# Belt-driven BT40 milling spindle cartridge

**Who and why**
- For a builder of vertical machining centres, who needs a complete tool spindle.
- When bearings wear out, a fitter changes the cartridge from below, without opening the head.

**Volume and cost**
- 600 a year; factory cost up to €2,800.

**What it must fit**
- Head: through bore 120 H6; six M8 screws on a 148 mm circle; oil return hole in the bore, 124 mm above the mounting face.
- Tool changer: gauge line 131 mm below that face.
- BT40 holders: 7:24 taper, 44.45 mm at the gauge line, drive keys 15.9 mm wide. Pull stud head 15 mm, neck 10 mm, 45° gripping face.
- Belt: 8M toothed, 50 mm wide, centred 213 mm above the mounting face. The motor pulley has 46 teeth and flanges that guide the belt; drive is 1:1.
- Release cylinder on the spindle's axis, adjustable in height: 16 kN, 8 mm travel, blow air at 6 bar through its rod.
- Hoses with G1/8 fittings, below the head: chilled oil at 3 bar, air at 2 bar.

**Duty**
- 6,000 rpm, 70 N m.
- 3 kN sideways at the nose, 1.5 kN belt pull.
- Flood coolant and chips at the nose, two shifts a day.

**Targets**
- Tool held with at least 6 kN when all power is off.
- 500,000 tool changes.
- The nose keeps its angle to the motor, for the tool changer.
- No greasing between overhauls.
- Continuous air use up to 60 l/min.
- Up to 145 mm across for the first 100 mm from the gauge line, to reach into work.
- Up to 335 mm tall above the mounting face.
- Mass up to 35 kg.

---

**A 120 mm hole decides the bearings**

I measure from the nose face, which is the gauge line. The head's mounting face is then at 131 mm and the belt's centre at 344 mm. Everything above the flange has to pass a 120 mm bore, because the cartridge comes out downwards with its pulley on.

I put one pair of angular contact bearings near the nose, centred at 70 mm, and one near the belt, centred at 258 mm. The span is 188 mm. If cutting load and belt pull act in opposite directions, the front pair carries 3000 × 258/188 + 1500 × 86/188 = 4.8 kN.

The bearings are 60 × 95 × 18 mm. A 70 × 110 bearing would leave a 5 mm wall in a 120 mm barrel, with no room for screws in its ends. A 50 × 80 bearing fits easily, but the shaft needs a 37 mm bore for its springs, and a 50/37 tube has only 39 % of the bending stiffness of a 60/37 one. With 60 mm, the shaft itself bends about 11 µm at the nose under 3 kN: 3000 × 70² × 258/(3 × 206,000 × 544,000).

Mean diameter times speed is 77.5 × 6000 = 465,000 mm/min, which grease can stand. Ceramic balls with oil-air lubrication would run faster, but they cost more and need a lubricator. The cost aim settles it: steel balls, greased for life, and four of the same bearing.

Each pair is back to back, with 20 mm spacers between its rings. Inner and outer spacers are ground to equal length, so the makers' preload of 160 N is kept. The front outer rings are clamped. The rear ones slide, since 188 mm of shaft grows about 0.04 mm when it is 20 K warmer than the housing; they have 2 mm free at each end.

**Holding the tool without power**

Disc springs inside the shaft pull a drawbar rearward. I choose 35.5 × 18.3 × 2 mm discs. One disc at its working deflection gives about 3.7 kN, so they are nested in pairs for 7.5 kN. I estimate 6.7 kN at the tool after friction.

There are 54 pairs. With 27, the 5.5 mm from clamped to released would press the discs to 78 % of their travel; with 54 they stop at 65 %, which is kinder to their life. The released force is 9.1 kN, leaving 6.9 kN of the cylinder's push to overcome friction and break the taper loose. The pulley sits round the springs. The belt's height is given, so with the springs above the pulley the stack alone would end 375 + 237.5 − 131 = 481.5 mm above the mounting face, far past the limit of 335 mm.

Balls could grip the pull stud, but they touch it at points. Four solid claws touch it on about 62 mm², seen along the axis, so 7.5 kN makes 120 MPa. A 28 mm bore in the shaft shuts them. When the drawbar moves forward their hooked ends leave this bore, and a garter spring round their tails rocks them open to 16 mm, for a 15 mm stud head. In the last 0.5 mm of the 6.5 mm stroke, the drawbar's nose knocks the holder loose. A 5 mm hole through the drawbar brings the blow air.

**Turning it**

A 46-tooth pulley is 115.8 mm across, so it passes the head. It has no flanges, since those on the motor pulley guide the belt. A key in its 50 mm seat would need a keyway 5.5 mm deep, leaving 1 mm above the spring bore. I use a slit taper sleeve instead, wedged between shaft and pulley by a ring and six M5 screws. I estimate that it holds 250 N m, 3.6 times the drive torque, without backlash. Its cone stands 16.7° to the axis, steep enough to let go when the screws are slackened.

**Coolant out, heat out**

At 6,000 rpm the 75 mm nose runs at 24 m/s, too fast for a plain nitrile lip seal. So nothing rubs. Air passes a 1.5 mm jet into a ring chamber in the front cap and leaves along the nose through a 0.3 mm gap. If all 50 l/min left through its 71 mm², that would be nearly 12 m/s; some of it leaks inward. Behind it come a tighter 0.2 mm gap, a drained groove and a ring that flings off what still gets in.

Oil first flows round the front bearings, in a jacket closed by a thin nose sleeve, then through a drilling to a helix on the barrel. The head's own bore closes the helix, which saves a second sleeve. Two O-rings seal the barrel, and the last groove faces the head's return hole. The nose stays at 130 mm. Carrying the flange's 165 mm down to the front face would break the reach limit and add 6.5 kg.

**Making it at 600 a year**

Nearly everything is round, and this volume pays for no forging dies, so the pieces are turned from bar or tube.

- Housing, 42CrMo4: turned from hollow bar, milled, gun-drilled, stress-relieved, with both bearing seats ground in one holding. The helix runs out into wide grooves.
- Shaft, 20MnCr5: case-hardened, honed, ground and balanced. Its threads stay soft.
- Nose sleeve, caps, pulley, clamp ring and collar: plain C45, plated or blackened. The pulley's tooth gaps are drilled and milled, so they are round-bottomed and open at both ends.
- Spacers, labyrinth rings, spring seat, shim and guide: turned and ground flat; all but the long spacer are hardened. The taper sleeve is turned, ground and slit last.
- Drawbar: 42CrMo4 with a hardened skin. Its head is no larger than its 18 mm shank, so it comes from near-size bar.
- Claws: one turned sleeve sawn into four. Drive keys are milled, hardened and ground.

Bearings, springs, nuts, screws, pins, plugs and O-rings are bought.

**Building it**

A labyrinth ring, the front bearings and the long spacer go on the shaft, which enters the plugged and sleeved housing from the front. The cap's spigot is ground to the measured depth, to nip the outer rings by 0.02 mm, and the cap is screwed on. Then follow the rear bearings, second labyrinth ring, lock nut, cover, pulley, taper sleeve and clamp ring. Drawbar, claws and springs are built as a unit, and a shim sets the pull at 0.3 kN a millimetre. The unit slides in from the tail and the rear collar closes it. Drive keys and barrel O-rings come last, and the rotor is trimmed in the tapped holes of nose and collar.

**Check**

- Head, holder, belt and hose interfaces: met, with six screw holes on 148 mm, the oil groove centred 124 mm above the mounting face, 15.9 mm keys, 62 mm of teeth for the 50 mm belt and G1/8 ports. The barrel is 119.97 to 119.99 mm.
- Removal from below: met; the largest diameter above the barrel is 119.8 mm.
- Reach: met, 130 mm across of 145. Height: met, 301 mm of 335. Mass: met, 30 kg of 35.
- Cylinder travel: met, 6.5 mm of 8. Whether 16 kN frees every taper: to be tested.
- Tool pull of 6 kN: 6.7 kN estimated, to be tested; the spring force is measured on each unit.
- 500,000 changes: to be tested. I estimate the disc stress at 885 to 1135 MPa, which must first be compared with the maker's fatigue curves, corrected for so long a stack.
- 6,000 rpm, side loads, sealing against coolant and grease life: to be tested. The bearings' rating life at 4.8 kN and two shifts is still to be worked out.
- 70 N m and the angle to the motor: to be tested, on the estimated 250 N m.
- Air use: about 50 l/min, to be tested.
- Cost: not costed. Greased steel bearings, plain C45 and the open helix serve it.

Weak spots: the bearing seats lie in line only within 0.015 mm, which is what our grinding holds; 0.006 mm would suit these bearings better. This stays open: the grinding must improve, or the bearing maker agree to 0.015 mm, before release. If the cylinder does not react on the collar's disc, its 16 kN passes through the front bearings and the cap's eight screws, 2 kN each. The buyer has yet to tell us where it reacts; without the disc, the bearings' static axial load has to be checked. The long drillings pass 1.2 mm under the O-ring grooves, which I accept at 3 bar, as it bends the wall with only about 3 MPa. Drilling and milling the pulley's grooves is slower than hobbing with a form cutter.

design.py (build123d, millimetres) builds the pieces and their assembly, and ends with product, the parts list, where each made piece names the folder of its shop programs. Its other words: bodies: what moves as one, the first standing still; joins: how the copies of a body hold; joints: a tree, each at 0 in the pose drawn; flexible: thin and springy; stops: copies that meet at the end of a range; followers: pushed along until they touch; springs: their two ends; order: each copy with the way it comes from, and how far; show: about six seconds of the product at work; stands: false if it is held, hung or bolted down; mounted: what a wall, door or bench holds; bends: pressed aside as the other moves; part_of: the larger machine; in_place: wound, tied or threaded where it sits; yearly: how many are made in a year; spec: the ratings, loads, sizes and flows of such a product; tolerances: datums, sizes and fits that matter, by piece. Part 1 of 2:

FILE: design.py
"""Belt-driven BT40 milling spindle cartridge.

Every piece has the spindle's axis as its Z. A name that ends in _Z is a station behind the nose face (the gauge line),
one that ends in _D a diameter. A contour is a list of (diameter, station) or (diameter, station, chamfer), front to
rear; a groove is (floor diameter, from, to).
"""
import math

from build123d import *


EDGE, LEAD = 0.5, 1  # broken edge, lead-in chamfer
GAP, CLOSE_GAP = 0.3, 0.2  # radial gaps of the labyrinths, and behind the air curtain
SLIP = 0.04  # play of spigots and sliding fits
QUENCH_R = 0.5  # inside corners of hardened pieces
CORE = {4: 3.3, 5: 4.2, 6: 5, 8: 6.8}  # tap drills
RUN_OUT = 3  # a tap drill goes this far past the thread

# Cap screws ISO 4762 M5
SCREW, SCREW_L, SCREW_HOLE, SCREW_TAPPED = 5, 16, 5.5, 11
HEAD_D, HEAD_H, COUNTERBORE_D, COUNTERBORE_H = 8.5, 5, 9.5, 6

# Toolholder BT40 (JIS B 6339, 7:24) with pull stud MAS 403 P40T-1
GAUGE_D, TAPER = 44.45, 7 / 24
STUD_HEAD_D, STUD_FACE_Z, STUD_END_Z = 15, 93.4, 100.4
DRIVE_KEY_W, DRIVE_KEY_OUT = 15.9, 8

# Bearings 7012, bought as two matched back-to-back pairs; spacers of equal length keep their preload
JOURNAL_D, SEAT_D, BEARING_W, BEARING_EDGE, BALL_D, BALLS = 60, 95, 18, 1.1, 10.15, 20
SPACER_L, INNER_SPACER_D, OUTER_SPACER_BORE = 20, 69, 86
PAIR_L = 2 * BEARING_W + SPACER_L
RING_L, RING_BORE_D = 10, 88  # labyrinth rings and the bores that they run in
NUT_D, NUT_FACE_D, NUT_L, NUT_PITCH = 80, 73, 16, 2  # precision lock nut M60 x 2

# Outer form
NOSE_D, CAP_FACE_D, SLEEVE_D, FLANGE_D, BARREL_D = 75, 124, 130, 165, 120
CAP_Z, CAP_BEVEL_Z, HOUSING_Z, FLANGE_Z, BARREL_Z, HOUSING_END_Z, COVER_END_Z = 12, 22, 29, 114, 131, 296, 310
TEETH_Z, PULLEY_END_Z, COLLAR_Z, DISC_Z, COLLAR_END_Z, TIP_Z = 313, 375, 390, 407, 419, 432
BOSS_D, CLAMP_D, NECK_D, DISC_D = 93, 88, 70, 88

# Stations of the bearing stack
SHOULDER_Z = 32
FRONT_PAIR_Z = SHOULDER_Z + RING_L
REAR_PAIR_Z = HOUSING_END_Z - RING_L - PAIR_L
LONG_SPACER_Z = FRONT_PAIR_Z + PAIR_L
LONG_SPACER_L = REAR_PAIR_Z - LONG_SPACER_Z
FLOAT, FREE_SEAT_D = 2, SEAT_D + 0.01  # the rear outer rings slide as the shaft grows

# Limits of the bearing seats. The P4 bearings are paired with them by their marked sizes: inner rings 0 to 0.004 tight,
# outer rings 0.002 to 0.006 loose at the front and 0.008 to 0.012 at the rear
JOURNAL_LIMITS, SEAT_LIMITS, FREE_SEAT_LIMITS, IN_LINE = (-0.004, 0.004), (-0.003, 0.006), (-0.007, 0.002), 0.015

# Housing; angles count from the oil hole in the barrel
BARREL_FIT_D, BARREL_LIMITS = BARREL_D - 0.02, (-0.01, 0.01)  # for a head bored 120 H6
BOLT_CIRCLE, BOLT_HOLE, BOLT_COUNTERBORE_D, BOLT_COUNTERBORE_H, FLANGE_JACK = 148, 9, 14, 9, 8
BOLT_ANGLES, FLANGE_JACK_ANGLES = range(45, 405, 60), (75, 255)
SCREW_CIRCLE, CAP_ANGLES, CAP_JACK_ANGLES = 107, [22.5 + 45 * k for k in range(8)], (90, 270)
COVER_ANGLES = range(0, 360, 60)
ORING_BORE, ORING_CORD, ORING_FLOOR_D, ORING_GROOVE_W = 112, 3.5, 114.4, 4.7  # stretched 2 %
BARREL_RINGS_Z = (146, 274)
SLEEVE_SEAT_D, SLEEVE_RINGS_Z = BARREL_D - 0.1, (52, 107)  # room for retaining compound
OIL_FLOOR_D, OIL_FLANK = 114, 3
OIL_GROOVES = ((153, 170), (243, 267))
HELIX_Z, HELIX_ANGLE, HELIX_LEAD, HELIX_TURNS, HELIX_FLOOR_D, HELIX_R = 161.5, 45, 17.5, 5, 114.8, 5
OIL_HOLE_D, OIL_HOLE_Z, OIL_HOLE_DEPTH = 8, 161, 6.5
JACKET = (115, 59, 100)  # oil jacket round the front bearings
DRILLING_D, CROSS_HOLE_D, PLUG, INLET_ANGLE, AIR_ANGLE = 5, 4.5, 6, 180, 135
PORT_D, PORT_PITCH, PORT_CORE, PORT_DEPTH = 9.728, 0.907, 8.8, 8  # G1/8 ports for oil and air
PORT_Z, PORT_FLAT_D = (FLANGE_Z + BARREL_Z) / 2, FLANGE_D - 1  # the fittings seal on flats
DRILLINGS = {0: OIL_HOLE_Z, INLET_ANGLE: PORT_Z + RUN_OUT, AIR_ANGLE: PORT_Z + RUN_OUT}  # angle: end
JACKET_HOLES = {INLET_ANGLE: JACKET[1] + DRILLING_D, 0: JACKET[2] - DRILLING_D}  # angle: station

# Air curtain in the front cap: the jet meters 50 l/min at 2 bar, and what leaks inward leaves by the drains
AIR_Z, AIR_JET, AIR_PLUG, AIR_PLUG_L = 17, 1.5, 4, 5
AIR_RING_BORE, AIR_RING_CORD, AIR_RECESS_D, AIR_RECESS_H = 5, 1.5, 8.2, 1.15
DRAIN_D, DRAIN_Z, DRAIN_ANGLES = 4, 25.5, (180, 225)
AIR_CHAMBER, DRAIN_GROOVE = ((NOSE_D + 10, z - DRAIN_D / 2, z + DRAIN_D / 2) for z in (AIR_Z, DRAIN_Z))
CAP_PIN, CAP_PIN_OUT, CAP_PIN_HOLE, CAP_PIN_ANGLE = 3, 4, 3.6, 45  # lets the cap go on only with its jet on the air drilling
PIN_L = 10  # spring pins ISO 8752

# Shaft nose
NOSE_CIRCLE, NOSE_BALANCE, NOSE_BALANCE_DEPTH = 60, 5, 10
KEY_ANGLES = (0, 180)
NOSE_BALANCE_ANGLES = [a for a in range(0, 360, 30) if a not in KEY_ANGLES]
DRIVE_SLOT_W, DRIVE_SLOT_H, DRIVE_KEY_L, DRIVE_KEY_EDGE = DRIVE_KEY_W + 0.02, 6, 13.5, 1.2

# Pulley for an HTD 8M belt, with the groove H8M of ISO 13050
TEETH, BELT_PITCH, PITCH_LINE = 46, 8, 0.686
GROOVE_DEPTH, GROOVE_R, GROOVE_FLANK, TOOTH_R = 3.6, 2.65, 7, 1
PULLEY_D = TEETH * BELT_PITCH / math.pi - 2 * PITCH_LINE
VENT = (108, (TEETH_Z + PULLEY_END_Z) / 2 - 2, (TEETH_Z + PULLEY_END_Z) / 2 + 2)

# Pulley fixing: six screws wedge the sleeve, which carries about 250 N m
PULLEY_Z, PULLEY_SEAT_Z, PULLEY_SEAT_D = 305, 316, 50
WEDGE_Z, WEDGE_L, WEDGE_D, WEDGE_TAPER, WEDGE_SLIT = 361, 16, 54, 0.6, 1  # steep enough to let go when slackened
CLAMP_CIRCLE, CLAMP_ANGLES, CLAMP_DRAW = 75, range(30, 390, 60), 0.5

# Tail
FINE_PITCH, TAIL_D, PILOT_END_Z, SHAFT_END_Z = 1.5, 48, 394, 409  # the pulley's ground seat runs on and centres the collar
NECK_R = 1.5
DISC_CIRCLE, DISC_BALANCE, DISC_ANGLES = 79, 5, range(0, 360, 45)  # the built rotor is trimmed to G1 in these holes and those of the nose
LOCK_SCREW, LOCK_SCREW_L, LOCK_Z = 6, 10, 401.5  # brass-tipped set screws on the collar's thread
TIP_FLATS = 13
TIP_D = 14.3  # the corners are turned down for the nut to pass

# Disc springs DIN 2093 A 35.5 in pairs
# Clamped 7.5 kN (about 6.7 on the tool after friction) and 885 MPa; released 9.1 kN and 1135 MPa, at 0.65 of their travel.
SPRING_D, SPRING_BORE, SPRING_T, SPRING_NEST, SPRING_NESTS = 35.5, 18.3, 2, 2, 54
STACK_L = 237.5  # with no tool; 259.2 free
STACK_FORCE, RELEASE_FORCE = 9100, 16000  # the cylinder also overcomes friction and breaks the taper loose
SHIM_L = 4  # chosen from 2 to 10 to set the pull, 0.3 kN a millimetre; stroke and knock-out stay as they are

# Drawbar
STROKE, OVERTRAVEL, KNOCK_OUT = 6.5, 1, 0.5  # with no tool it stands OVERTRAVEL behind its clamping place
BAR_D, BAR_AIR_D, BAR_THREAD, PUSHER_D, BLOW_D = 18, 5, 16, 13, 3
BAR_HEAD_Z, BAR_NECK_Z, BAR_NECK_D, BAR_NECK_R = 112, 118, 12, 1
BAR_NUT_FLATS, BAR_NUT_L = 24, 14.8  # ISO 4032 M16 x 1.5
SPRING_ROOM_D, GUIDE_D, GUIDE_L, GUIDE_LAND, GUIDE_WEB, SEAT_FLANGE, SEAT_SPIGOT = 37, 40, 15, 8, 5, 4, 4
BAR_NUT_Z = SHAFT_END_Z - BAR_NUT_L
BAR_SHOULDER_Z = BAR_NUT_Z - GUIDE_WEB  # the nut clamps the guide against it
STACK_Z = BAR_NUT_Z - GUIDE_L - STACK_L
SHIM_Z = STACK_Z - SHIM_L
SPRING_SEAT_Z = SHIM_Z - SEAT_FLANGE
GUIDE_STOP_Z = BAR_NUT_Z - GUIDE_LAND - STROKE
PUSHER_Z = STUD_END_Z + STROKE - KNOCK_OUT
BLOW_Z = PUSHER_Z + BLOW_D

# Gripper: four solid claws that rock on the drawbar's head
THROAT_D, CLOSING_D, CLOSING_Z, RELIEF_D, RELIEF_Z = 25, 28, 92, 35, 76  # in the shaft
CLAW_Z, LAND_END_Z, POCKET_END_Z, CLAW_END_Z = 87, 95, 109, 129
HOOK_D, POCKET_D, CLAW_WAIST_D, CLAW_TAIL_BORE, CLAW_LEAD, CLAW_GAP = 11, 16, 23.2, 14.2, 4, 2.5
HOOK_Z = STUD_FACE_Z + OVERTRAVEL - (STUD_HEAD_D - HOOK_D) / 2
CLAW_ANGLES, CLAW_PIN, CLAW_PIN_DEPTH = range(0, 360, 90), 2, 6  # a pin in each gap keeps the claws evenly spaced
CLAW_PIN_Z = (BAR_HEAD_Z + BAR_NECK_Z) / 2
GARTER_COIL, GARTER_WIRE, GARTER_Z, GARTER_GROOVE = 2.4, 0.5, 125.5, (21, 123.8, 127)


def taper_z(d):
    return (GAUGE_D - d) / TAPER


def wedge_d(z):
    return WEDGE_D + (z - WEDGE_Z) * WEDGE_TAPER


def plain(d, start, end, edge=EDGE):
    return [(d, start, edge), (d, end, edge)]


def oil_groove(start, end):
    return [(BARREL_FIT_D, start), (OIL_FLOOR_D, start + OIL_FLANK), (OIL_FLOOR_D, end - OIL_FLANK), (BARREL_FIT_D, end)]


def chamfered(points):
    """A closed contour with its chamfers cut."""
    result = []
    for k, (d, z, *edge) in enumerate(points):
        for d1, z1, *_ in (points[k - 1], points[(k + 1) % len(points)]) if edge else ():
            share = edge[0] / math.hypot((d1 - d) / 2, z1 - z)
            result.append((d + (d1 - d) * share, z + (z1 - z) * share))
        if not edge:
            result.append((d, z))
    return result


def half_section(outside, inside, grooves=(), recesses=()):
    """The sketch that a turned piece is revolved from; grooves open outward, recesses inward."""
    with BuildSketch(Plane.XZ) as sketch:
        Polygon(*[(d / 2, z) for d, z in chamfered(inside[::-1] + outside)], align=None)
        for rim, cuts in ((FLANGE_D, grooves), (0, recesses)):
            for d, start, end in cuts:
                with Locations(((d + rim) / 4, (start + end) / 2)):
                    Rectangle(abs(rim - d) / 2, end - start, mode=Mode.SUBTRACT)
    return sketch.sketch


def front(circle, z, angles):
    """Places on a face that looks toward the nose."""
    return [Rot(0, 0, a) * Pos(circle / 2, 0, z) * Rot(180, 0, 0) for a in angles]


def rear(circle, z, angles):
    """Places on a face that looks toward the tail."""
    return [Rot(0, 0, a) * Pos(circle / 2, 0, z) for a in angles]


def radial(d, z, angle):
    return Rot(0, 0, angle) * Pos(d / 2, 0, z) * Rot(0, 90, 0)


def circles(part, d, *stations):
    """The turned edges of that diameter at those stations."""
    return [e for e in part.edges().filter_by(GeomType.CIRCLE) if any(math.dist((2 * e.radius, e.arc_center.Z), (d, z)) < 0.01 for z in stations)]


def tapped(places, d, depth, core=None):
    with Locations(*places):
        Hole(d / 2, depth)
        Hole((core or CORE[d]) / 2, depth + RUN_OUT)


def counterbored(places, length):
    with Locations(*places):
        Hole(SCREW_HOLE / 2, length)
        Hole(COUNTERBORE_D / 2, COUNTERBORE_H)


HOUSING_OUT = [
    (SLEEVE_SEAT_D, HOUSING_Z, LEAD), (SLEEVE_SEAT_D, FLANGE_Z), *plain(FLANGE_D, FLANGE_Z, BARREL_Z),
    (BARREL_FIT_D, BARREL_Z), *oil_groove(*OIL_GROOVES[0]), *oil_groove(*OIL_GROOVES[1]), (BARREL_FIT_D, HOUSING_END_Z, EDGE)]
HOUSING_IN = [
    (SEAT_D, HOUSING_Z, LEAD), (SEAT_D, LONG_SPACER_Z), *plain(OUTER_SPACER_BORE, LONG_SPACER_Z, REAR_PAIR_Z - FLOAT),
    (FREE_SEAT_D, REAR_PAIR_Z - FLOAT), (FREE_SEAT_D, HOUSING_END_Z, LEAD)]
SLEEVE_GROOVES, BARREL_GROOVES = (
    [(ORING_FLOOR_D, z - ORING_GROOVE_W / 2, z + ORING_GROOVE_W / 2) for z in rings] for rings in (SLEEVE_RINGS_Z, BARREL_RINGS_Z))
FLANGE_RELIEF = (BARREL_D - 1, BARREL_Z, BARREL_Z + 3)
PORTS = [radial(PORT_FLAT_D, PORT_Z, angle) for angle in (INLET_ANGLE, AIR_ANGLE)]


def make_housing():
    """Cooling oil goes from a flange port round the front bearings, then out to the helix, which the head's bore closes.
    It returns through the head, whose outlet faces the rear oil groove."""
    with BuildPart() as turn_of_helix:
        with BuildLine():
            path = Helix(HELIX_LEAD, HELIX_LEAD, HELIX_FLOOR_D / 2 + HELIX_R)
        with BuildSketch(Plane.XZ):
            with Locations((HELIX_FLOOR_D / 2 + HELIX_R, 0)):
                Circle(HELIX_R)
        sweep(path=path, is_frenet=True)
    with BuildPart() as housing:
        revolve(half_section(HOUSING_OUT, HOUSING_IN, [*SLEEVE_GROOVES, JACKET, FLANGE_RELIEF, *BARREL_GROOVES]), Axis.Z)
        for k in range(HELIX_TURNS):
            add(Pos(0, 0, HELIX_Z + k * HELIX_LEAD) * Rot(0, 0, HELIX_ANGLE) * turn_of_helix.part, mode=Mode.SUBTRACT)
        with Locations(*front(BOLT_CIRCLE, FLANGE_Z, BOLT_ANGLES)):
            Hole(BOLT_HOLE / 2, BARREL_Z - FLANGE_Z)
            Hole(BOLT_COUNTERBORE_D / 2, BOLT_COUNTERBORE_H)
        with Locations(*front(BOLT_CIRCLE, FLANGE_Z, FLANGE_JACK_ANGLES)):
            Hole(FLANGE_JACK / 2, BARREL_Z - FLANGE_Z)
        tapped(front(SCREW_CIRCLE, HOUSING_Z, CAP_ANGLES) + rear(SCREW_CIRCLE, HOUSING_END_Z, COVER_ANGLES), SCREW, SCREW_TAPPED)
        with Locations(radial(OIL_FLOOR_D, OIL_HOLE_Z, 0)):
            Hole(OIL_HOLE_D / 2, OIL_HOLE_DEPTH)
            Cone(0, OIL_HOLE_D / 2 + EDGE, OIL_HOLE_D / 2 + EDGE, align=(Align.CENTER, Align.CENTER, Align.MAX), mode=Mode.SUBTRACT)
        with Locations(*front(SCREW_CIRCLE, HOUSING_Z, [CAP_PIN_ANGLE])):
            Hole(CAP_PIN / 2, PIN_L - CAP_PIN_OUT)
        for angle, end in DRILLINGS.items():
            with Locations(*front(SCREW_CIRCLE, HOUSING_Z, [angle])):
                Hole(DRILLING_D / 2, end - HOUSING_Z)
        tapped(front(SCREW_CIRCLE, HOUSING_Z, JACKET_HOLES), PLUG, PLUG + 2)
        with Locations(*[radial(JACKET[0], z, angle) for angle, z in JACKET_HOLES.items()]):
            Hole(CROSS_HOLE_D / 2, (JACKET[0] - SCREW_CIRCLE) / 2)
        tapped(PORTS, PORT_D, PORT_DEPTH, PORT_CORE)
        with Locations(*PORTS):
            Box(FLANGE_D, FLANGE_D, FLANGE_D - PORT_FLAT_D, align=(Align.CENTER, Align.CENTER, Align.MIN), mode=Mode.SUBTRACT)
            Hole(CROSS_HOLE_D / 2, (PORT_FLAT_D - SCREW_CIRCLE) / 2)
    return housing.part


SLEEVE_Z = HOUSING_Z + 0.2  # the cap passes it to clamp the bearings
SLEEVE_OUT, SLEEVE_IN = plain(SLEEVE_D, SLEEVE_Z, FLANGE_Z, 0.3), plain(BARREL_D, SLEEVE_Z, FLANGE_Z, 1.5)


def make_nose_sleeve():
    with BuildPart() as sleeve:
        revolve(half_section(SLEEVE_OUT, SLEEVE_IN), Axis.Z)
    return sleeve.part


SPIGOT_END_Z = FRONT_PAIR_Z + 0.02  # ground to the measured depth, so that it nips the outer rings
SPIGOT_SPARE = 0.45  # it is turned this much longer, as the bearings are under their nominal width
CAP_OUT = [(CAP_FACE_D, CAP_Z), (SLEEVE_D, CAP_BEVEL_Z), (SLEEVE_D, HOUSING_Z, 0.3), (SEAT_D - SLIP, HOUSING_Z), (SEAT_D - SLIP, SPIGOT_END_Z, EDGE)]
CAP_IN = [
    (NOSE_D + 2 * GAP, CAP_Z, EDGE), (NOSE_D + 2 * GAP, AIR_Z), (NOSE_D + 2 * CLOSE_GAP, AIR_Z), (NOSE_D + 2 * CLOSE_GAP, SHOULDER_Z - 0.5, 0.3),
    (RING_BORE_D, SHOULDER_Z - 0.5), (RING_BORE_D, SPIGOT_END_Z, 0.3)]
SPIGOT_RELIEF = (SEAT_D - 1, HOUSING_Z, HOUSING_Z + 3)
AIR_FEED_D = CAP_FACE_D + (SLEEVE_D - CAP_FACE_D) * (AIR_Z - CAP_Z) / (CAP_BEVEL_Z - CAP_Z)  # on the bevel


def make_front_cap():
    """It clamps the front outer rings and blows the air curtain along the nose. A drained groove lies between curtain and bearings."""
    with BuildPart() as cap:
        revolve(half_section(CAP_OUT, CAP_IN, [SPIGOT_RELIEF], [AIR_CHAMBER, DRAIN_GROOVE]), Axis.Z)
        counterbored(front(SCREW_CIRCLE, CAP_Z, CAP_ANGLES), HOUSING_Z - CAP_Z)
        with Locations(*front(SCREW_CIRCLE, CAP_Z, CAP_JACK_ANGLES)):
            Hole(SCREW / 2, HOUSING_Z - CAP_Z)
        with Locations(*rear(SCREW_CIRCLE, HOUSING_Z, [CAP_PIN_ANGLE])):
            Hole(CAP_PIN_HOLE / 2, CAP_PIN_OUT + 1)
        with Locations(*rear(SCREW_CIRCLE, HOUSING_Z, [AIR_ANGLE])):
            Hole(AIR_RECESS_D / 2, AIR_RECESS_H)
            Hole(AIR_JET / 2, HOUSING_Z - AIR_Z)
        with Locations(radial(AIR_FEED_D, AIR_Z, AIR_ANGLE)):
            Hole(AIR_PLUG / 2, AIR_PLUG_L + 2)
            Hole(CORE[AIR_PLUG] / 2, (AIR_FEED_D - NOSE_D) / 2)
        with Locations(*[radial(SLEEVE_D, DRAIN_Z, a) for a in DRAIN_ANGLES]):
            Hole(DRAIN_D / 2, (SLEEVE_D - NOSE_D) / 2)
    return cap.part


WAIST_D = JOURNAL_D - 1  # between the journals
NUT_RELIEF, JOURNAL_LEAD = (JOURNAL_D - 3, HOUSING_END_Z - 3.5, HOUSING_END_Z - 0.5), 1.5  # its front wall leads the bearings on
FRONT_JOURNAL = [(JOURNAL_D, SHOULDER_Z), (JOURNAL_D, LONG_SPACER_Z + 10)]
REAR_JOURNAL = [(JOURNAL_D, REAR_PAIR_Z - 10), (JOURNAL_D, NUT_RELIEF[1] - JOURNAL_LEAD)]
PULLEY_SEAT = [(PULLEY_SEAT_D, PULLEY_SEAT_Z), (PULLEY_SEAT_D, PILOT_END_Z, EDGE)]
SHAFT_OUT = [
    *plain(NOSE_D, 0, SHOULDER_Z, 0.8), *FRONT_JOURNAL, (WAIST_D, LONG_SPACER_Z + 12), (WAIST_D, REAR_PAIR_Z - 12), *REAR_JOURNAL,
    *[(NUT_RELIEF[0], z) for z in NUT_RELIEF[1:]], (JOURNAL_D, NUT_RELIEF[2]), (JOURNAL_D, PULLEY_SEAT_Z, 1.3),
    *PULLEY_SEAT, (TAIL_D, PILOT_END_Z), (TAIL_D, SHAFT_END_Z, LEAD)]
SHAFT_IN = [
    (GAUGE_D, 0), (THROAT_D, taper_z(THROAT_D)), (THROAT_D, RELIEF_Z), (RELIEF_D, RELIEF_Z),
    (RELIEF_D, CLOSING_Z - (RELIEF_D - CLOSING_D) / 2), (CLOSING_D, CLOSING_Z), (CLOSING_D, SPRING_SEAT_Z),
    (SPRING_ROOM_D, SPRING_SEAT_Z), (SPRING_ROOM_D, GUIDE_STOP_Z, 0.3), (GUIDE_D, GUIDE_STOP_Z), (GUIDE_D, SHAFT_END_Z, EDGE)]
SHAFT_RELIEFS = [(JOURNAL_D - 1, SHOULDER_Z, SHOULDER_Z + 3), (PULLEY_SEAT_D - 1, PULLEY_SEAT_Z, PULLEY_SEAT_Z + 3),
                 (TAIL_D - 2.3, PILOT_END_Z, PILOT_END_Z + 3)]


def make_shaft():
    with BuildPart() as shaft:
        revolve(half_section(SHAFT_OUT, SHAFT_IN, SHAFT_RELIEFS), Axis.Z)
        Box(2 * NOSE_D, DRIVE_SLOT_W, 2 * DRIVE_SLOT_H, mode=Mode.SUBTRACT)
        tapped(front(NOSE_CIRCLE, DRIVE_SLOT_H, KEY_ANGLES), SCREW, SCREW_TAPPED)
        tapped(front(NOSE_CIRCLE, 0, NOSE_BALANCE_ANGLES), NOSE_BALANCE, NOSE_BALANCE_DEPTH)
    return shaft.part


DRIVE_KEY_H = DRIVE_SLOT_H + DRIVE_KEY_OUT


def make_drive_key():
    with BuildPart() as key:
        Box(DRIVE_KEY_L, DRIVE_KEY_W, DRIVE_KEY_H, align=(Align.CENTER, Align.CENTER, Align.MIN))
        chamfer(key.edges().filter_by(Axis.X).group_by(Axis.Z)[-1], DRIVE_KEY_EDGE)
        counterbored([Pos(0, 0, DRIVE_KEY_H)], DRIVE_KEY_H)
        fillet(key.edges().filter_by(GeomType.CIRCLE).group_by(Axis.Z)[1].sort_by(SortBy.RADIUS)[-1], QUENCH_R)
    return key.part


# Rings on the shaft, each from z = 0
SLIP_BORE = JOURNAL_D + 0.02
RING_OUT = [*plain(RING_BORE_D - 2 * GAP, 0, RING_L - 1, 0.3), (INNER_SPACER_D, RING_L - 1), (INNER_SPACER_D, RING_L)]
RING_IN = plain(SLIP_BORE, 0, RING_L)
RING_GROOVES = [(RING_BORE_D - 5, z, z + 1.5) for z in (2, 5.5)]
INNER_SPACER = plain(INNER_SPACER_D, 0, SPACER_L), plain(SLIP_BORE, 0, SPACER_L)
OUTER_SPACER = plain(SEAT_D - SLIP, 0, SPACER_L), plain(OUTER_SPACER_BORE, 0, SPACER_L)
LONG_SPACER = plain(INNER_SPACER_D, 0, LONG_SPACER_L), plain(SLIP_BORE, 0, LONG_SPACER_L)


def make_labyrinth_ring():
    with BuildPart() as ring:
        revolve(half_section(RING_OUT, RING_IN, RING_GROOVES), Axis.Z)
    return ring.part


def make_inner_spacer():
    with BuildPart() as spacer:
        revolve(half_section(*INNER_SPACER), Axis.Z)
    return spacer.part


def make_outer_spacer():
    with BuildPart() as spacer:
        revolve(half_section(*OUTER_SPACER), Axis.Z)
    return spacer.part


def make_long_spacer():
    with BuildPart() as spacer:
        revolve(half_section(*LONG_SPACER), Axis.Z)
    return spacer.part


COVER_Z = HOUSING_END_Z - RING_L + FLOAT
COVER_OUT = [(SEAT_D - SLIP, COVER_Z, EDGE), (SEAT_D - SLIP, HOUSING_END_Z), *plain(BARREL_D - 0.2, HOUSING_END_Z, COVER_END_Z)]
COVER_IN = [*plain(RING_BORE_D, COVER_Z, PULLEY_Z - 0.5), (BOSS_D + 2 * GAP, PULLEY_Z - 0.5), (BOSS_D + 2 * GAP, COVER_END_Z, 0.3)]


def make_rear_cover():
    with BuildPart() as cover:
        revolve(half_section(COVER_OUT, COVER_IN), Axis.Z)
        counterbored(rear(SCREW_CIRCLE, COVER_END_Z, COVER_ANGLES), COVER_END_Z - HOUSING_END_Z)
    return cover.part


RIM_D, GROOVE_CIRCLE = PULLEY_D + 0.4, PULLEY_D - 2 * (GROOVE_DEPTH - GROOVE_R)  # the teeth are cut from the rim
PULLEY_OUT = [(BOSS_D, PULLEY_Z, EDGE), (BOSS_D, TEETH_Z), *plain(RIM_D, TEETH_Z, PULLEY_END_Z, LEAD)]
PULLEY_IN = [
    (NUT_D + 3, PULLEY_Z, EDGE), (NUT_D + 3, PULLEY_SEAT_Z), *plain(PULLEY_SEAT_D + 0.02, PULLEY_SEAT_Z, WEDGE_Z - 2),
    (wedge_d(WEDGE_Z - 2), WEDGE_Z - 2), (wedge_d(PULLEY_END_Z), PULLEY_END_Z)]


def toothed_outline():
    """Round grooves with flanks that open outward, and rounded tips."""
    flank = math.radians(GROOVE_FLANK)
    with BuildSketch() as groove:
        Circle(GROOVE_R)
        with Locations((-GROOVE_R * math.sin(flank), 0)):
            Trapezoid(2 * GROOVE_R * math.cos(flank), GROOVE_R, 90 + GROOVE_FLANK, rotation=-90, align=(Align.CENTER, Align.MIN))
    with BuildSketch() as outline:
        Circle(PULLEY_D / 2)
        with PolarLocations(GROOVE_CIRCLE / 2, TEETH):
            add(groove.sketch, mode=Mode.SUBTRACT)
        fillet([v for v in outline.vertices() if math.hypot(v.X, v.Y) > PULLEY_D / 2 - 0.01], TOOTH_R)
    return outline.sketch


def make_pulley():
    outline = toothed_outline()
    with BuildPart() as pulley:
        revolve(half_section(PULLEY_OUT, PULLEY_IN, [VENT]), Axis.Z)
        with BuildSketch(Plane.XY.offset(PULLEY_Z)):
            add(outline)
        extrude(amount=PULLEY_END_Z - PULLEY_Z, mode=Mode.INTERSECT)
        tapped(rear(CLAMP_CIRCLE, PULLEY_END_Z, CLAMP_ANGLES), SCREW, SCREW_TAPPED)
    return pulley.part


WEDGE_END_Z = WEDGE_Z + WEDGE_L
WEDGE_OUT = [(WEDGE_D, WEDGE_Z, EDGE), (wedge_d(WEDGE_END_Z), WEDGE_END_Z, 0.3)]
WEDGE_IN = plain(PULLEY_SEAT_D, WEDGE_Z, WEDGE_END_Z)


def make_taper_sleeve():
    """The clamp ring wedges it between shaft and pulley."""
    with BuildPart() as sleeve:
        revolve(half_section(WEDGE_OUT, WEDGE_IN), Axis.Z)
        with Locations((0, WEDGE_D / 2, WEDGE_Z)):
            Box(WEDGE_SLIT, WEDGE_D / 2, 3 * WEDGE_L, mode=Mode.SUBTRACT)
    return sleeve.part


CLAMP_Z, CLAMP_END_Z = PULLEY_END_Z + CLAMP_DRAW, COLLAR_Z - 0.5
CLAMP_OUT = plain(CLAMP_D, CLAMP_Z, CLAMP_END_Z)
CLAMP_RECESS_D = wedge_d(WEDGE_END_Z) + 1
CLAMP_IN = [(CLAMP_RECESS_D, CLAMP_Z), (CLAMP_RECESS_D, WEDGE_END_Z), *plain(PULLEY_SEAT_D + SLIP, WEDGE_END_Z, CLAMP_END_Z)]


def make_clamp_ring():
    with BuildPart() as ring:
        revolve(half_section(CLAMP_OUT, CLAMP_IN), Axis.Z)
        counterbored(rear(CLAMP_CIRCLE, CLAMP_END_Z, CLAMP_ANGLES), CLAMP_END_Z - CLAMP_Z)
    return ring.part


COLLAR_OUT = [(NECK_D, COLLAR_Z, EDGE), (NECK_D, DISC_Z), *plain(DISC_D, DISC_Z, COLLAR_END_Z)]
COLLAR_IN = [
    (PULLEY_SEAT_D + 0.02, COLLAR_Z, EDGE), (PULLEY_SEAT_D + 0.02, PILOT_END_Z + 1), (TAIL_D, PILOT_END_Z + 2), (TAIL_D, SHAFT_END_Z),
    *plain(BAR_THREAD + 1, SHAFT_END_Z, COLLAR_END_Z)]
COLLAR_RELIEF = (TAIL_D + 0.5, SHAFT_END_Z - 3, SHAFT_END_Z)
LOCK_HOLES = [radial(NECK_D, LOCK_Z, a) for a in KEY_ANGLES]


def make_rear_collar():
    with BuildPart() as collar:
        revolve(half_section(COLLAR_OUT, COLLAR_IN, recesses=[COLLAR_RELIEF]), Axis.Z)
        fillet(circles(collar, NECK_D, DISC_Z), NECK_R)
        with Locations(*rear(DISC_CIRCLE, COLLAR_END_Z, DISC_ANGLES)):
            Hole(DISC_BALANCE / 2, COLLAR_END_Z - DISC_Z)
        with Locations(*LOCK_HOLES):
            Hole(LOCK_SCREW / 2, NECK_D / 4)
    return collar.part


BAR_THREAD_Z, BAR_THREAD_END_Z, FLATS_Z = BAR_NUT_Z - 2, SHAFT_END_Z + 3, COLLAR_END_Z - 2
BAR_NECK_END_Z = CLAW_END_Z + 0.5
BAR_OUT = [
    (PUSHER_D, PUSHER_Z, EDGE), (PUSHER_D, BAR_HEAD_Z), *plain(BAR_D, BAR_HEAD_Z, BAR_NECK_Z),
    (BAR_NECK_D, BAR_NECK_Z), (BAR_NECK_D, BAR_NECK_END_Z), (BAR_D, BAR_NECK_END_Z), (BAR_D, BAR_SHOULDER_Z),
    (BAR_THREAD, BAR_SHOULDER_Z), (BAR_THREAD, BAR_THREAD_END_Z - 1), (TIP_D, BAR_THREAD_END_Z), (TIP_D, TIP_Z, LEAD)]
BAR_IN = [(BAR_AIR_D, PUSHER_Z), (BAR_AIR_D, TIP_Z)]
CLAW_PIN_HOLES = [radial(BAR_D, CLAW_PIN_Z, a) for a in CLAW_ANGLES]


def make_drawbar():
    with BuildPart() as bar:
        revolve(half_section(BAR_OUT, BAR_IN), Axis.Z)
        fillet(circles(bar, BAR_NECK_D, BAR_NECK_Z, BAR_NECK_END_Z), BAR_NECK_R)
        with Locations(radial(PUSHER_D, BLOW_Z, 0)):  # lets the air out while the stud covers the end
            Hole(BLOW_D / 2, PUSHER_D + 1)
        with Locations(*CLAW_PIN_HOLES):
            Hole(CLAW_PIN / 2, BAR_D / 2)
        with BuildSketch(Plane.XY.offset(FLATS_Z)):
            Circle(BAR_D)
            RegularPolygon(TIP_FLATS / 2, 6, major_radius=False, mode=Mode.SUBTRACT)
        extrude(amount=TIP_Z - FLATS_Z, mode=Mode.SUBTRACT)
    return bar.part


CLAW_D, CLAW_SEAT_D, CLAW_COVE = CLOSING_D - SLIP, BAR_D + SLIP, 0.4
CLAW_OUT = [
    (CLAW_D, CLAW_Z, CLAW_LEAD), (CLAW_D, LAND_END_Z), (CLAW_WAIST_D, LAND_END_Z + (CLAW_D - CLAW_WAIST_D) / 2),
    (CLAW_D, BAR_NECK_Z), (CLAW_D, CLAW_END_Z, 0.3)]
CLAW_IN = [
    (POCKET_D, CLAW_Z), (HOOK_D, HOOK_Z - 1.5), (HOOK_D, HOOK_Z), (POCKET_D, HOOK_Z + (POCKET_D - HOOK_D) / 2), (POCKET_D, POCKET_END_Z),
    *plain(CLAW_SEAT_D, POCKET_END_Z, BAR_NECK_Z, CLAW_COVE), (CLAW_TAIL_BORE, BAR_NECK_Z), (CLAW_TAIL_BORE, CLAW_END_Z, LEAD)]
CLAW_OPEN = math.degrees(math.atan((CLAW_TAIL_BORE - BAR_NECK_D) / 2 / (CLAW_END_Z - LEAD - BAR_NECK_Z)))  # its tail lies on the neck


def make_gripper_claw():
    """A quarter of a sleeve, hooked behind the drawbar's head. The shaft's narrow bore shuts it behind the head of the pull stud;
    the garter spring draws its tail in, and so opens it."""
    with BuildPart() as claw:
        revolve(half_section(CLAW_OUT, CLAW_IN, [GARTER_GROOVE]), Axis.Z)
        fillet(circles(claw, *GARTER_GROOVE), QUENCH_R)
        with Locations((CLAW_GAP / 2, CLAW_GAP / 2, 0)):
            Box(CLAW_D, CLAW_D, TIP_Z, align=Align.MIN, mode=Mode.INTERSECT)
    return claw.part


GUIDE_Z, WASHER_D = BAR_NUT_Z - GUIDE_L, SPRING_ROOM_D - 0.4
SEAT_OUT = [(CLAW_D, SPRING_SEAT_Z - SEAT_SPIGOT, EDGE), (CLAW_D, SPRING_SEAT_Z), *plain(WASHER_D, SPRING_SEAT_Z, SHIM_Z, 0.2)]
SEAT_IN = plain(BAR_D + SLIP, SPRING_SEAT_Z - SEAT_SPIGOT, SHIM_Z)
SEAT_RELIEF = (CLAW_D - 1, SPRING_SEAT_Z - 1.1, SPRING_SEAT_Z)
SHIM = plain(WASHER_D, SHIM_Z, STACK_Z, 0.2), plain(SPRING_BORE, SHIM_Z, STACK_Z)
GUIDE_OUT = [(WASHER_D, GUIDE_Z, 0.2), (WASHER_D, BAR_NUT_Z - GUIDE_LAND, 0.4), (GUIDE_D - SLIP, BAR_NUT_Z - GUIDE_LAND), (GUIDE_D - SLIP, BAR_NUT_Z, EDGE)]
GUIDE_IN = [(BAR_D + SLIP, GUIDE_Z, EDGE), (BAR_D + SLIP, BAR_SHOULDER_Z), *plain(BAR_THREAD + 0.2, BAR_SHOULDER_Z, BAR_NUT_Z, 0.2)]


def make_spring_seat():
    """It also guides the front of the drawbar."""
    with BuildPart() as seat:
        revolve(half_section(SEAT_OUT, SEAT_IN, [SEAT_RELIEF]), Axis.Z)
    return seat.part


def make_spring_shim():
    with BuildPart() as shim:
        revolve(half_section(*SHIM), Axis.Z)
    return shim.part


def make_spring_guide():
    with BuildPart() as guide:
        revolve(half_section(GUIDE_OUT, GUIDE_IN), Axis.Z)
    return guide.part


# Bought parts


def make_spring_stack():
    """The discs as fitted: each nest is one cone, and touches the next on a narrow rim."""
    nest, rim = STACK_L / SPRING_NESTS, 0.5
    cone = nest - SPRING_NEST * SPRING_T
    outside, inside = [(SPRING_D, 0)], [(SPRING_D - rim, 0)]
    for z in [k * nest for k in range(0, SPRING_NESTS, 2)]:
        outside += [(SPRING_D, z + nest - cone), (SPRING_BORE + rim, z + nest), (SPRING_D, z + nest + cone)]
        inside += [(SPRING_BORE, z + cone), (SPRING_BORE, z + 2 * nest - cone), (SPRING_D - rim, z + 2 * nest)]
    with BuildPart() as stack:
        revolve(half_section(outside + [(SPRING_D, STACK_L)], inside), Axis.Z)
    return stack.part


BALL_CIRCLE = (JOURNAL_D + SEAT_D) / 2


def make_outer_ring():
    """Its back, the thick face, lies on z = 0."""
    back, face = BALL_CIRCLE + 0.4 * BALL_D, BALL_CIRCLE + 0.94 * BALL_D
    with BuildPart() as ring:
        bore = [(back, 0), (back, BEARING_W / 2), (face, BEARING_W / 2), (face, BEARING_W)]
        revolve(half_section(plain(SEAT_D, 0, BEARING_W, BEARING_EDGE), bore), Axis.Z)
        with Locations((0, 0, BEARING_W / 2)):
            Torus(BALL_CIRCLE / 2, 0.52 * BALL_D, mode=Mode.SUBTRACT)
    return ring.part


def make_inner_ring():
    with BuildPart() as ring:
        rim = BALL_CIRCLE - 0.6 * BALL_D
        revolve(half_section([(rim, 0), (rim, BEARING_W)], plain(JOURNAL_D, 0, BEARING_W, BEARING_EDGE)), Axis.Z)
        with BuildSketch(Plane.XZ):  # the cage
            with Locations((BALL_CIRCLE / 2, BEARING_W / 2)):
                Rectangle(0.24 * BALL_D, 0.86 * BEARING_W)
        revolve(axis=Axis.Z)
        with Locations(*rear(BALL_CIRCLE, BEARING_W / 2, range(0, 360, 360 // BALLS))):
            Sphere(BALL_D / 2)
    return ring.part


def make_lock_nut():
    with BuildPart() as nut:
        outside = [(NUT_D, 0, (NUT_D - NUT_FACE_D) / 2), (NUT_D, NUT_L)]
        revolve(half_section(outside, [(JOURNAL_D, 0), (JOURNAL_D, NUT_L)]), Axis.Z)
        with PolarLocations(NUT_D / 2, 3, 60):  # spanner slots
            Box(6, 7, 3 * NUT_L, mode=Mode.SUBTRACT)
        with Locations(*[radial(NUT_D, 0.58 * NUT_L, a) for a in (0, 120, 240)]):  # locking screws, a little sunk
            Hole(3, 1)
            Hole(1.5, 2)
    return nut.part


def make_drawbar_nut():
    with BuildPart() as nut:
        with BuildSketch():
            RegularPolygon(BAR_NUT_FLATS / 2, 6, major_radius=False)
            Circle(BAR_THREAD / 2, mode=Mode.SUBTRACT)
        extrude(amount=BAR_NUT_L)
    return nut.part


def make_spring_pin(d):
    with BuildPart() as pin:
        revolve(half_section(plain(d, -PIN_L, 0, d / 10), [(0.6 * d, -PIN_L), (0.6 * d, 0)]), Axis.Z)
        Box(d, 0.12 * d, 2 * PIN_L, align=(Align.MIN, Align.CENTER, Align.CENTER), mode=Mode.SUBTRACT)
    return pin.part


def make_cap_screw(length):
    with BuildPart() as screw:
        outside = [(SCREW, -length, 0.6), (SCREW, 0), (HEAD_D, 0), (HEAD_D, HEAD_H, 0.4)]
        revolve(half_section(outside, [(0, -length), (0, HEAD_H)]), Axis.Z)
        with BuildSketch(Plane.XY.offset(HEAD_H)):
            RegularPolygon(0.4 * SCREW, 6, major_radius=False)
        extrude(amount=-0.55 * SCREW, mode=Mode.SUBTRACT)
    return screw.part


def make_set_screw(d, length):
    with BuildPart() as screw:
        revolve(half_section([(d, -length, d / 10), (d, 0)], [(0, -length), (0, 0)]), Axis.Z)
        with BuildSketch():
            RegularPolygon(d / 4, 6, major_radius=False)
        extrude(amount=-0.4 * d, mode=Mode.SUBTRACT)
    return screw.part


def make_garter_spring():
    with BuildPart() as spring:
        with BuildSketch(Plane.XZ), Locations(((GARTER_GROOVE[0] + GARTER_COIL) / 2 - 0.1, 0)):
            Circle(GARTER_COIL / 2)
            Circle(GARTER_COIL / 2 - GARTER_WIRE, mode=Mode.SUBTRACT)
            Rectangle(GARTER_COIL, GARTER_WIRE, align=(Align.MIN, Align.CENTER), mode=Mode.SUBTRACT)
        revolve(axis=Axis.Z)
    return spring.part


def make_o_ring(bore, cord):
    with BuildPart() as ring:
        Torus((bore + cord) / 2, cord / 2)
    return ring.part

CAP_SCREW_L = 20
AXIS_HEIGHT = FLANGE_D / 2
STATOR = Pos(0, 0, AXIS_HEIGHT) * Rot(0, 90, 0) * Rot(0, 0, 245)
ROTOR = Pos(0, 0, AXIS_HEIGHT) * Rot(0, 90, 0) * Rot(0, 0, 172)
PAIRS_Z = (FRONT_PAIR_Z, REAR_PAIR_Z)
BEARINGS = [place for z in PAIRS_Z for place in front(0, z + BEARING_W, [0]) + rear(0, z + BEARING_W + SPACER_L, [0])]

if __name__ == "__main__":
    outer_ring, inner_ring, labyrinth_ring = make_outer_ring(), make_inner_ring(), make_labyrinth_ring()
    inner_spacer, outer_spacer, drive_key = make_inner_spacer(), make_outer_spacer(), make_drive_key()
    screw, cap_screw = make_cap_screw(SCREW_L), make_cap_screw(CAP_SCREW_L)
    plug, lock_screw = make_set_screw(PLUG, PLUG), make_set_screw(LOCK_SCREW, LOCK_SCREW_L)
    o_ring, claw, claw_pin = make_o_ring(ORING_FLOOR_D, ORING_CORD), make_gripper_claw(), make_spring_pin(CLAW_PIN)
    assembly = Compound(children=[
        STATOR * make_housing(),  # Housing-1
        STATOR * make_nose_sleeve(),  # Nose sleeve-1
        STATOR * make_front_cap(),  # Front cap-1
        STATOR * make_rear_cover(),  # Rear cover-1
        *[STATOR * Pos(0, 0, z) * o_ring for z in SLEEVE_RINGS_Z + BARREL_RINGS_Z],  # O-ring
        *[STATOR * place * plug for place in front(SCREW_CIRCLE, HOUSING_Z + 0.5, JACKET_HOLES)],  # Oil plug
        STATOR * front(SCREW_CIRCLE, HOUSING_Z - CAP_PIN_OUT, [CAP_PIN_ANGLE])[0] * make_spring_pin(CAP_PIN),  # Cap pin-1
        STATOR * radial(AIR_FEED_D - 2, AIR_Z, AIR_ANGLE) * make_set_screw(AIR_PLUG, AIR_PLUG_L),  # Air plug-1
        STATOR * rear(SCREW_CIRCLE, HOUSING_Z - AIR_RECESS_H / 2, [AIR_ANGLE])[0] * make_o_ring(AIR_RING_BORE, AIR_RING_CORD),  # Air O-ring-1
        *[STATOR * place * cap_screw for place in front(SCREW_CIRCLE, CAP_Z + COUNTERBORE_H, CAP_ANGLES)],  # Cap screw
        *[STATOR * place * screw for place in rear(SCREW_CIRCLE, COVER_END_Z - COUNTERBORE_H, COVER_ANGLES)],  # Cover screw
        *[STATOR * place * outer_ring for place in BEARINGS],  # Bearing outer ring
        *[STATOR * Pos(0, 0, z + BEARING_W) * outer_spacer for z in PAIRS_Z],  # Outer spacer
        ROTOR * make_shaft(),  # Shaft-1
        *[ROTOR * place * drive_key for place in front(NOSE_CIRCLE, DRIVE_SLOT_H, KEY_ANGLES)],  # Drive key
        *[ROTOR * place * screw for place in front(NOSE_CIRCLE, COUNTERBORE_H - DRIVE_KEY_OUT, KEY_ANGLES)],  # Key screw
        *[ROTOR * place * labyrinth_ring for place in rear(0, SHOULDER_Z, [0]) + front(0, HOUSING_END_Z, [0])],  # Labyrinth ring
        *[ROTOR * place * inner_ring for place in BEARINGS],  # Bearing inner ring
        *[ROTOR * Pos(0, 0, z + BEARING_W) * inner_spacer for z in PAIRS_Z],  # Inner spacer
        ROTOR * Pos(0, 0, LONG_SPACER_Z) * make_long_spacer(),  # Long spacer-1
        ROTOR * Pos(0, 0, HOUSING_END_Z) * make_lock_nut(),  # Lock nut-1
        ROTOR * make_pulley(),  # Pulley-1
        ROTOR * make_taper_sleeve(),  # Taper sleeve-1
        ROTOR * make_clamp_ring(),  # Clamp ring-1
        *[ROTOR * place * screw for place in rear(CLAMP_CIRCLE, CLAMP_END_Z - COUNTERBORE_H, CLAMP_ANGLES)],  # Clamp screw
        ROTOR * make_rear_collar(),  # Rear collar-1
        *[ROTOR * radial(TAIL_D + 2 * LOCK_SCREW_L, LOCK_Z, a) * lock_screw for a in KEY_ANGLES],  # Collar set screw
        ROTOR * make_spring_seat(),  # Spring seat-1
        ROTOR * make_spring_shim(),  # Spring shim-1
        ROTOR * Pos(0, 0, STACK_Z) * make_spring_stack(),  # Disc spring stack-1
        ROTOR * make_drawbar(),  # Drawbar-1
        *[ROTOR * place * Pos(0, 0, PIN_L - CLAW_PIN_DEPTH) * claw_pin for place in CLAW_PIN_HOLES],  # Claw pin
        *[ROTOR * Rot(0, 0, a) * claw for a in CLAW_ANGLES],  # Gripper claw
        ROTOR * Pos(0, 0, GARTER_Z) * make_garter_spring(),  # Garter spring-1
        ROTOR * make_spring_guide(),  # Spring guide-1
        ROTOR * Pos(0, 0, BAR_NUT_Z) * make_drawbar_nut(),  # Drawbar nut-1
    ])


def copies(name, count):
    return [f"{name}-{k + 1}" for k in range(count)]


def on_axis(z):
    return [z, 0, AXIS_HEIGHT]


def in_housing(d, z, angle):
    return (STATOR * radial(d, z, angle)).position


def made(folder, material, finish, *threads):
    return {"folder": folder, "material": material, "finish": finish, **({"threads": list(threads)} if threads else {})}


def thread(male, d, pitch, start, end):
    return {"male": male, "d": d, "pitch": pitch, "from": [0, 0, start], "to": [0, 0, end]}


def on_skin(d, z):
    return [0, d / 2, z]


def put(way, travel, *names):
    return [{"put": name if isinstance(name, list) else [name], "from": way, "travel": travel} for name in names]


def bearing(k):
    return [f"Bearing inner ring-{k}", f"Bearing outer ring-{k}"]


def outward(frame, angle):
    """The radial direction at that angle."""
    return list((frame * Rot(0, 0, angle)).x_axis.direction)


def inward(names, angles):
    """Steps that bring these copies to the rotor from the side."""
    return [{"put": [name], "from": outward(ROTOR, a), "travel": 30} for name, a in zip(names, angles)]


def rocking(name, angle):
    """A claw rocks on the two inner corners of its rear hook."""
    corner = math.radians(45) - math.asin(CLAW_GAP / CLAW_TAIL_BORE)
    at = (ROTOR * radial(CLAW_TAIL_BORE * math.cos(corner), BAR_NECK_Z, angle + 45)).position
    return {"name": name, "type": "hinge", "on": "drawbar", "moves": name, "at": at, "axis": outward(ROTOR, angle - 45), "range": [0, CLAW_OPEN]}


CLAWS = {f"claw {k}": f"Gripper claw-{k}" for k in range(1, 5)}
NOSE, TAIL = [-1, 0, 0], [1, 0, 0]
CR_MO, C45, BLACK, GREY = "alloy steel 42CrMo4", "steel C45", "blackened steel", "#9a979c matt chrome"
BEARING = {"bought": "angular contact bearing 7012, 60 x 95 x 18, 15 deg, P4, matched DB pair, light preload 160 N, 20 % spindle grease",
           "material": "bearing steel 100Cr6", "finish": "ground steel"}
PIN = {"material": "spring steel", "finish": "oiled spring steel", "flexible": True}
M5 = {"bought": f"ISO4762 M{SCREW}x{SCREW_L}", "finish": BLACK}

product = {
    "name": "Belt-driven BT40 milling spindle cartridge",
    "yearly": 600,
    "part_of": "vertical machining centre",
    "stands": False,
    "mounted": ["Housing-1"],
    "pieces": {
        "Housing": made("housing", CR_MO, "ground steel"),
        "Nose sleeve": made("nose_sleeve", C45, GREY),
        "Front cap": made("front_cap", C45, GREY),
        "Rear cover": made("rear_cover", C45, BLACK),
        "Shaft": made("shaft", "case-hardening steel 20MnCr5", "ground steel",
                      thread(True, JOURNAL_D, NUT_PITCH, HOUSING_END_Z, PULLEY_SEAT_Z), thread(True, TAIL_D, FINE_PITCH, PILOT_END_Z + 3, SHAFT_END_Z)),
        "Drive key": made("drive_key", CR_MO, BLACK),
        "Labyrinth ring": made("labyrinth_ring", CR_MO, "ground steel"),
        "Inner spacer": made("inner_spacer", "bearing steel 100Cr6", "ground steel"),
        "Outer spacer": made("outer_spacer", "bearing steel 100Cr6", "ground steel"),
        "Long spacer": made("long_spacer", CR_MO, "ground steel"),
        "Pulley": made("pulley", C45, BLACK),
        "Taper sleeve": made("taper_sleeve", CR_MO, "ground steel"),
        "Clamp ring": made("clamp_ring", C45, BLACK),
        "Rear collar": made("rear_collar", C45, BLACK, thread(False, TAIL_D, FINE_PITCH, PILOT_END_Z + 2, COLLAR_RELIEF[1])),
        "Drawbar": made("drawbar", CR_MO, "ground steel", thread(True, BAR_THREAD, FINE_PITCH, BAR_THREAD_Z, BAR_THREAD_END_Z)),
        "Gripper claw": made("gripper_claw", "case-hardening steel 20MnCr5", "ground steel"),
        "Spring shim": made("spring_shim", "bearing steel 100Cr6", "ground steel"),
        "Spring seat": made("spring_seat", "bearing steel 100Cr6", "ground steel"),
        "Spring guide": made("spring_guide", "bearing steel 100Cr6", "ground steel"),
        "Bearing outer ring": {**BEARING, "grams": 184},
        "Bearing inner ring": {**BEARING, "grams": 226},
        "Lock nut": {"bought": "precision lock nut M60 x 2, 80 x 16, radial screws", "material": CR_MO, "finish": BLACK, "grams": 260,
                     "threads": [thread(False, JOURNAL_D, NUT_PITCH, 0, NUT_L)]},
        "Disc spring stack": {
            "bought": f"stack of {SPRING_NEST * SPRING_NESTS} disc springs DIN 2093 A, 35.5 x 18.3 x 2, nested in pairs, greased, {STACK_FORCE} N",
            "material": "spring steel 51CrV4", "finish": "phosphated, dark grey", "grams": 1230},
        "Garter spring": {"bought": "garter spring 18 x 2.4, wire 0.5, 12 N as fitted", "material": "spring steel", "finish": "bright steel",
                          "grams": 1.2, "flexible": True},
        "Drawbar nut": {"bought": "ISO4032 M16x1.5"},
        "Claw pin": {**PIN, "bought": "slotted spring pin ISO 8752 2 x 10, heavy duty, 2.82 kN", "grams": 0.15},
        "Cap pin": {**PIN, "bought": "slotted spring pin ISO 8752 3 x 10, heavy duty, 6.32 kN", "grams": 0.33},
        "Cap screw": {**M5, "bought": f"ISO4762 M{SCREW}x{CAP_SCREW_L}"},
        "Cover screw": M5,
        "Key screw": M5,
        "Clamp screw": M5,
        "Collar set screw": {"bought": "brass-tipped set screw M6 x 10", "material": "steel", "finish": BLACK, "grams": 1.8,
                             "threads": [thread(True, LOCK_SCREW, 1, 0, -LOCK_SCREW_L)]},
        "Oil plug": {"bought": "ISO4026 M6x6"},
        "Air plug": {"bought": "ISO4026 M4x5"},
        "O-ring": {"bought": f"ORING {ORING_BORE}x{ORING_CORD}", "material": "rubber NBR", "finish": "black rubber"},
        "Air O-ring": {"bought": f"ORING {AIR_RING_BORE}x{AIR_RING_CORD}", "material": "rubber NBR", "finish": "black rubber"},
    },
    "bodies": {
        "housing": ["Housing-1"],
        "shaft": ["Shaft-1", *copies("Drive key", 2), *copies("Key screw", 2), *copies("Labyrinth ring", 2), *copies("Bearing inner ring", 4),
                  *copies("Inner spacer", 2), "Long spacer-1", "Lock nut-1", "Pulley-1", "Taper sleeve-1", "Clamp ring-1",
                  *copies("Clamp screw", 6), "Rear collar-1", *copies("Collar set screw", 2), "Spring seat-1", "Spring shim-1", "Disc spring stack-1"],
        "drawbar": ["Drawbar-1", *copies("Claw pin", 4), "Garter spring-1", "Spring guide-1", "Drawbar nut-1"],
        **{name: [claw] for name, claw in CLAWS.items()},
    },
    "joins": [  # anaerobic sealant on the plugs, retaining compound under the sleeve, thread locker on the screws and the nut that spin
        *[[plug, "Housing-1", "glue"] for plug in copies("Oil plug", 2)],
        ["Air plug-1", "Front cap-1", "glue"],
        *[[screw, "Shaft-1", "glue"] for screw in copies("Key screw", 2)],
        *[[screw, "Pulley-1", "glue"] for screw in copies("Clamp screw", 6)],
        *[[screw, "Rear collar-1", "glue"] for screw in copies("Collar set screw", 2)],
        ["Drawbar nut-1", "Drawbar-1", "glue"],
        ["Nose sleeve-1", "Housing-1", "glue"],
        ["Cap pin-1", "Housing-1", "press"],
        *[[pin, "Drawbar-1", "press"] for pin in copies("Claw pin", 4)],
    ],
    "joints": [
        {"name": "spin", "type": "hinge", "on": "housing", "moves": "shaft", "at": on_axis(FRONT_PAIR_Z), "axis": TAIL},
        {"name": "release", "type": "slide", "on": "shaft", "moves": "drawbar", "at": on_axis(GUIDE_Z), "axis": NOSE, "range": [0, STROKE]},
        *map(rocking, CLAWS, CLAW_ANGLES),
    ],
    "stops": [
        {"joint": "release", "at": 0, "between": ["Drawbar nut-1", "Rear collar-1"]},
        {"joint": "release", "at": STROKE, "between": ["Spring guide-1", "Shaft-1"]},
    ],
    "followers": [{"joint": name, "between": [claw, "Shaft-1"], "toward": 1} for name, claw in CLAWS.items()],
    "bends": [["Garter spring-1", claw] for claw in CLAWS.values()],
    "springs": [{"copy": "Disc spring stack-1", "from": ["shaft", on_axis(STACK_Z)], "to": ["drawbar", on_axis(GUIDE_Z)]}],
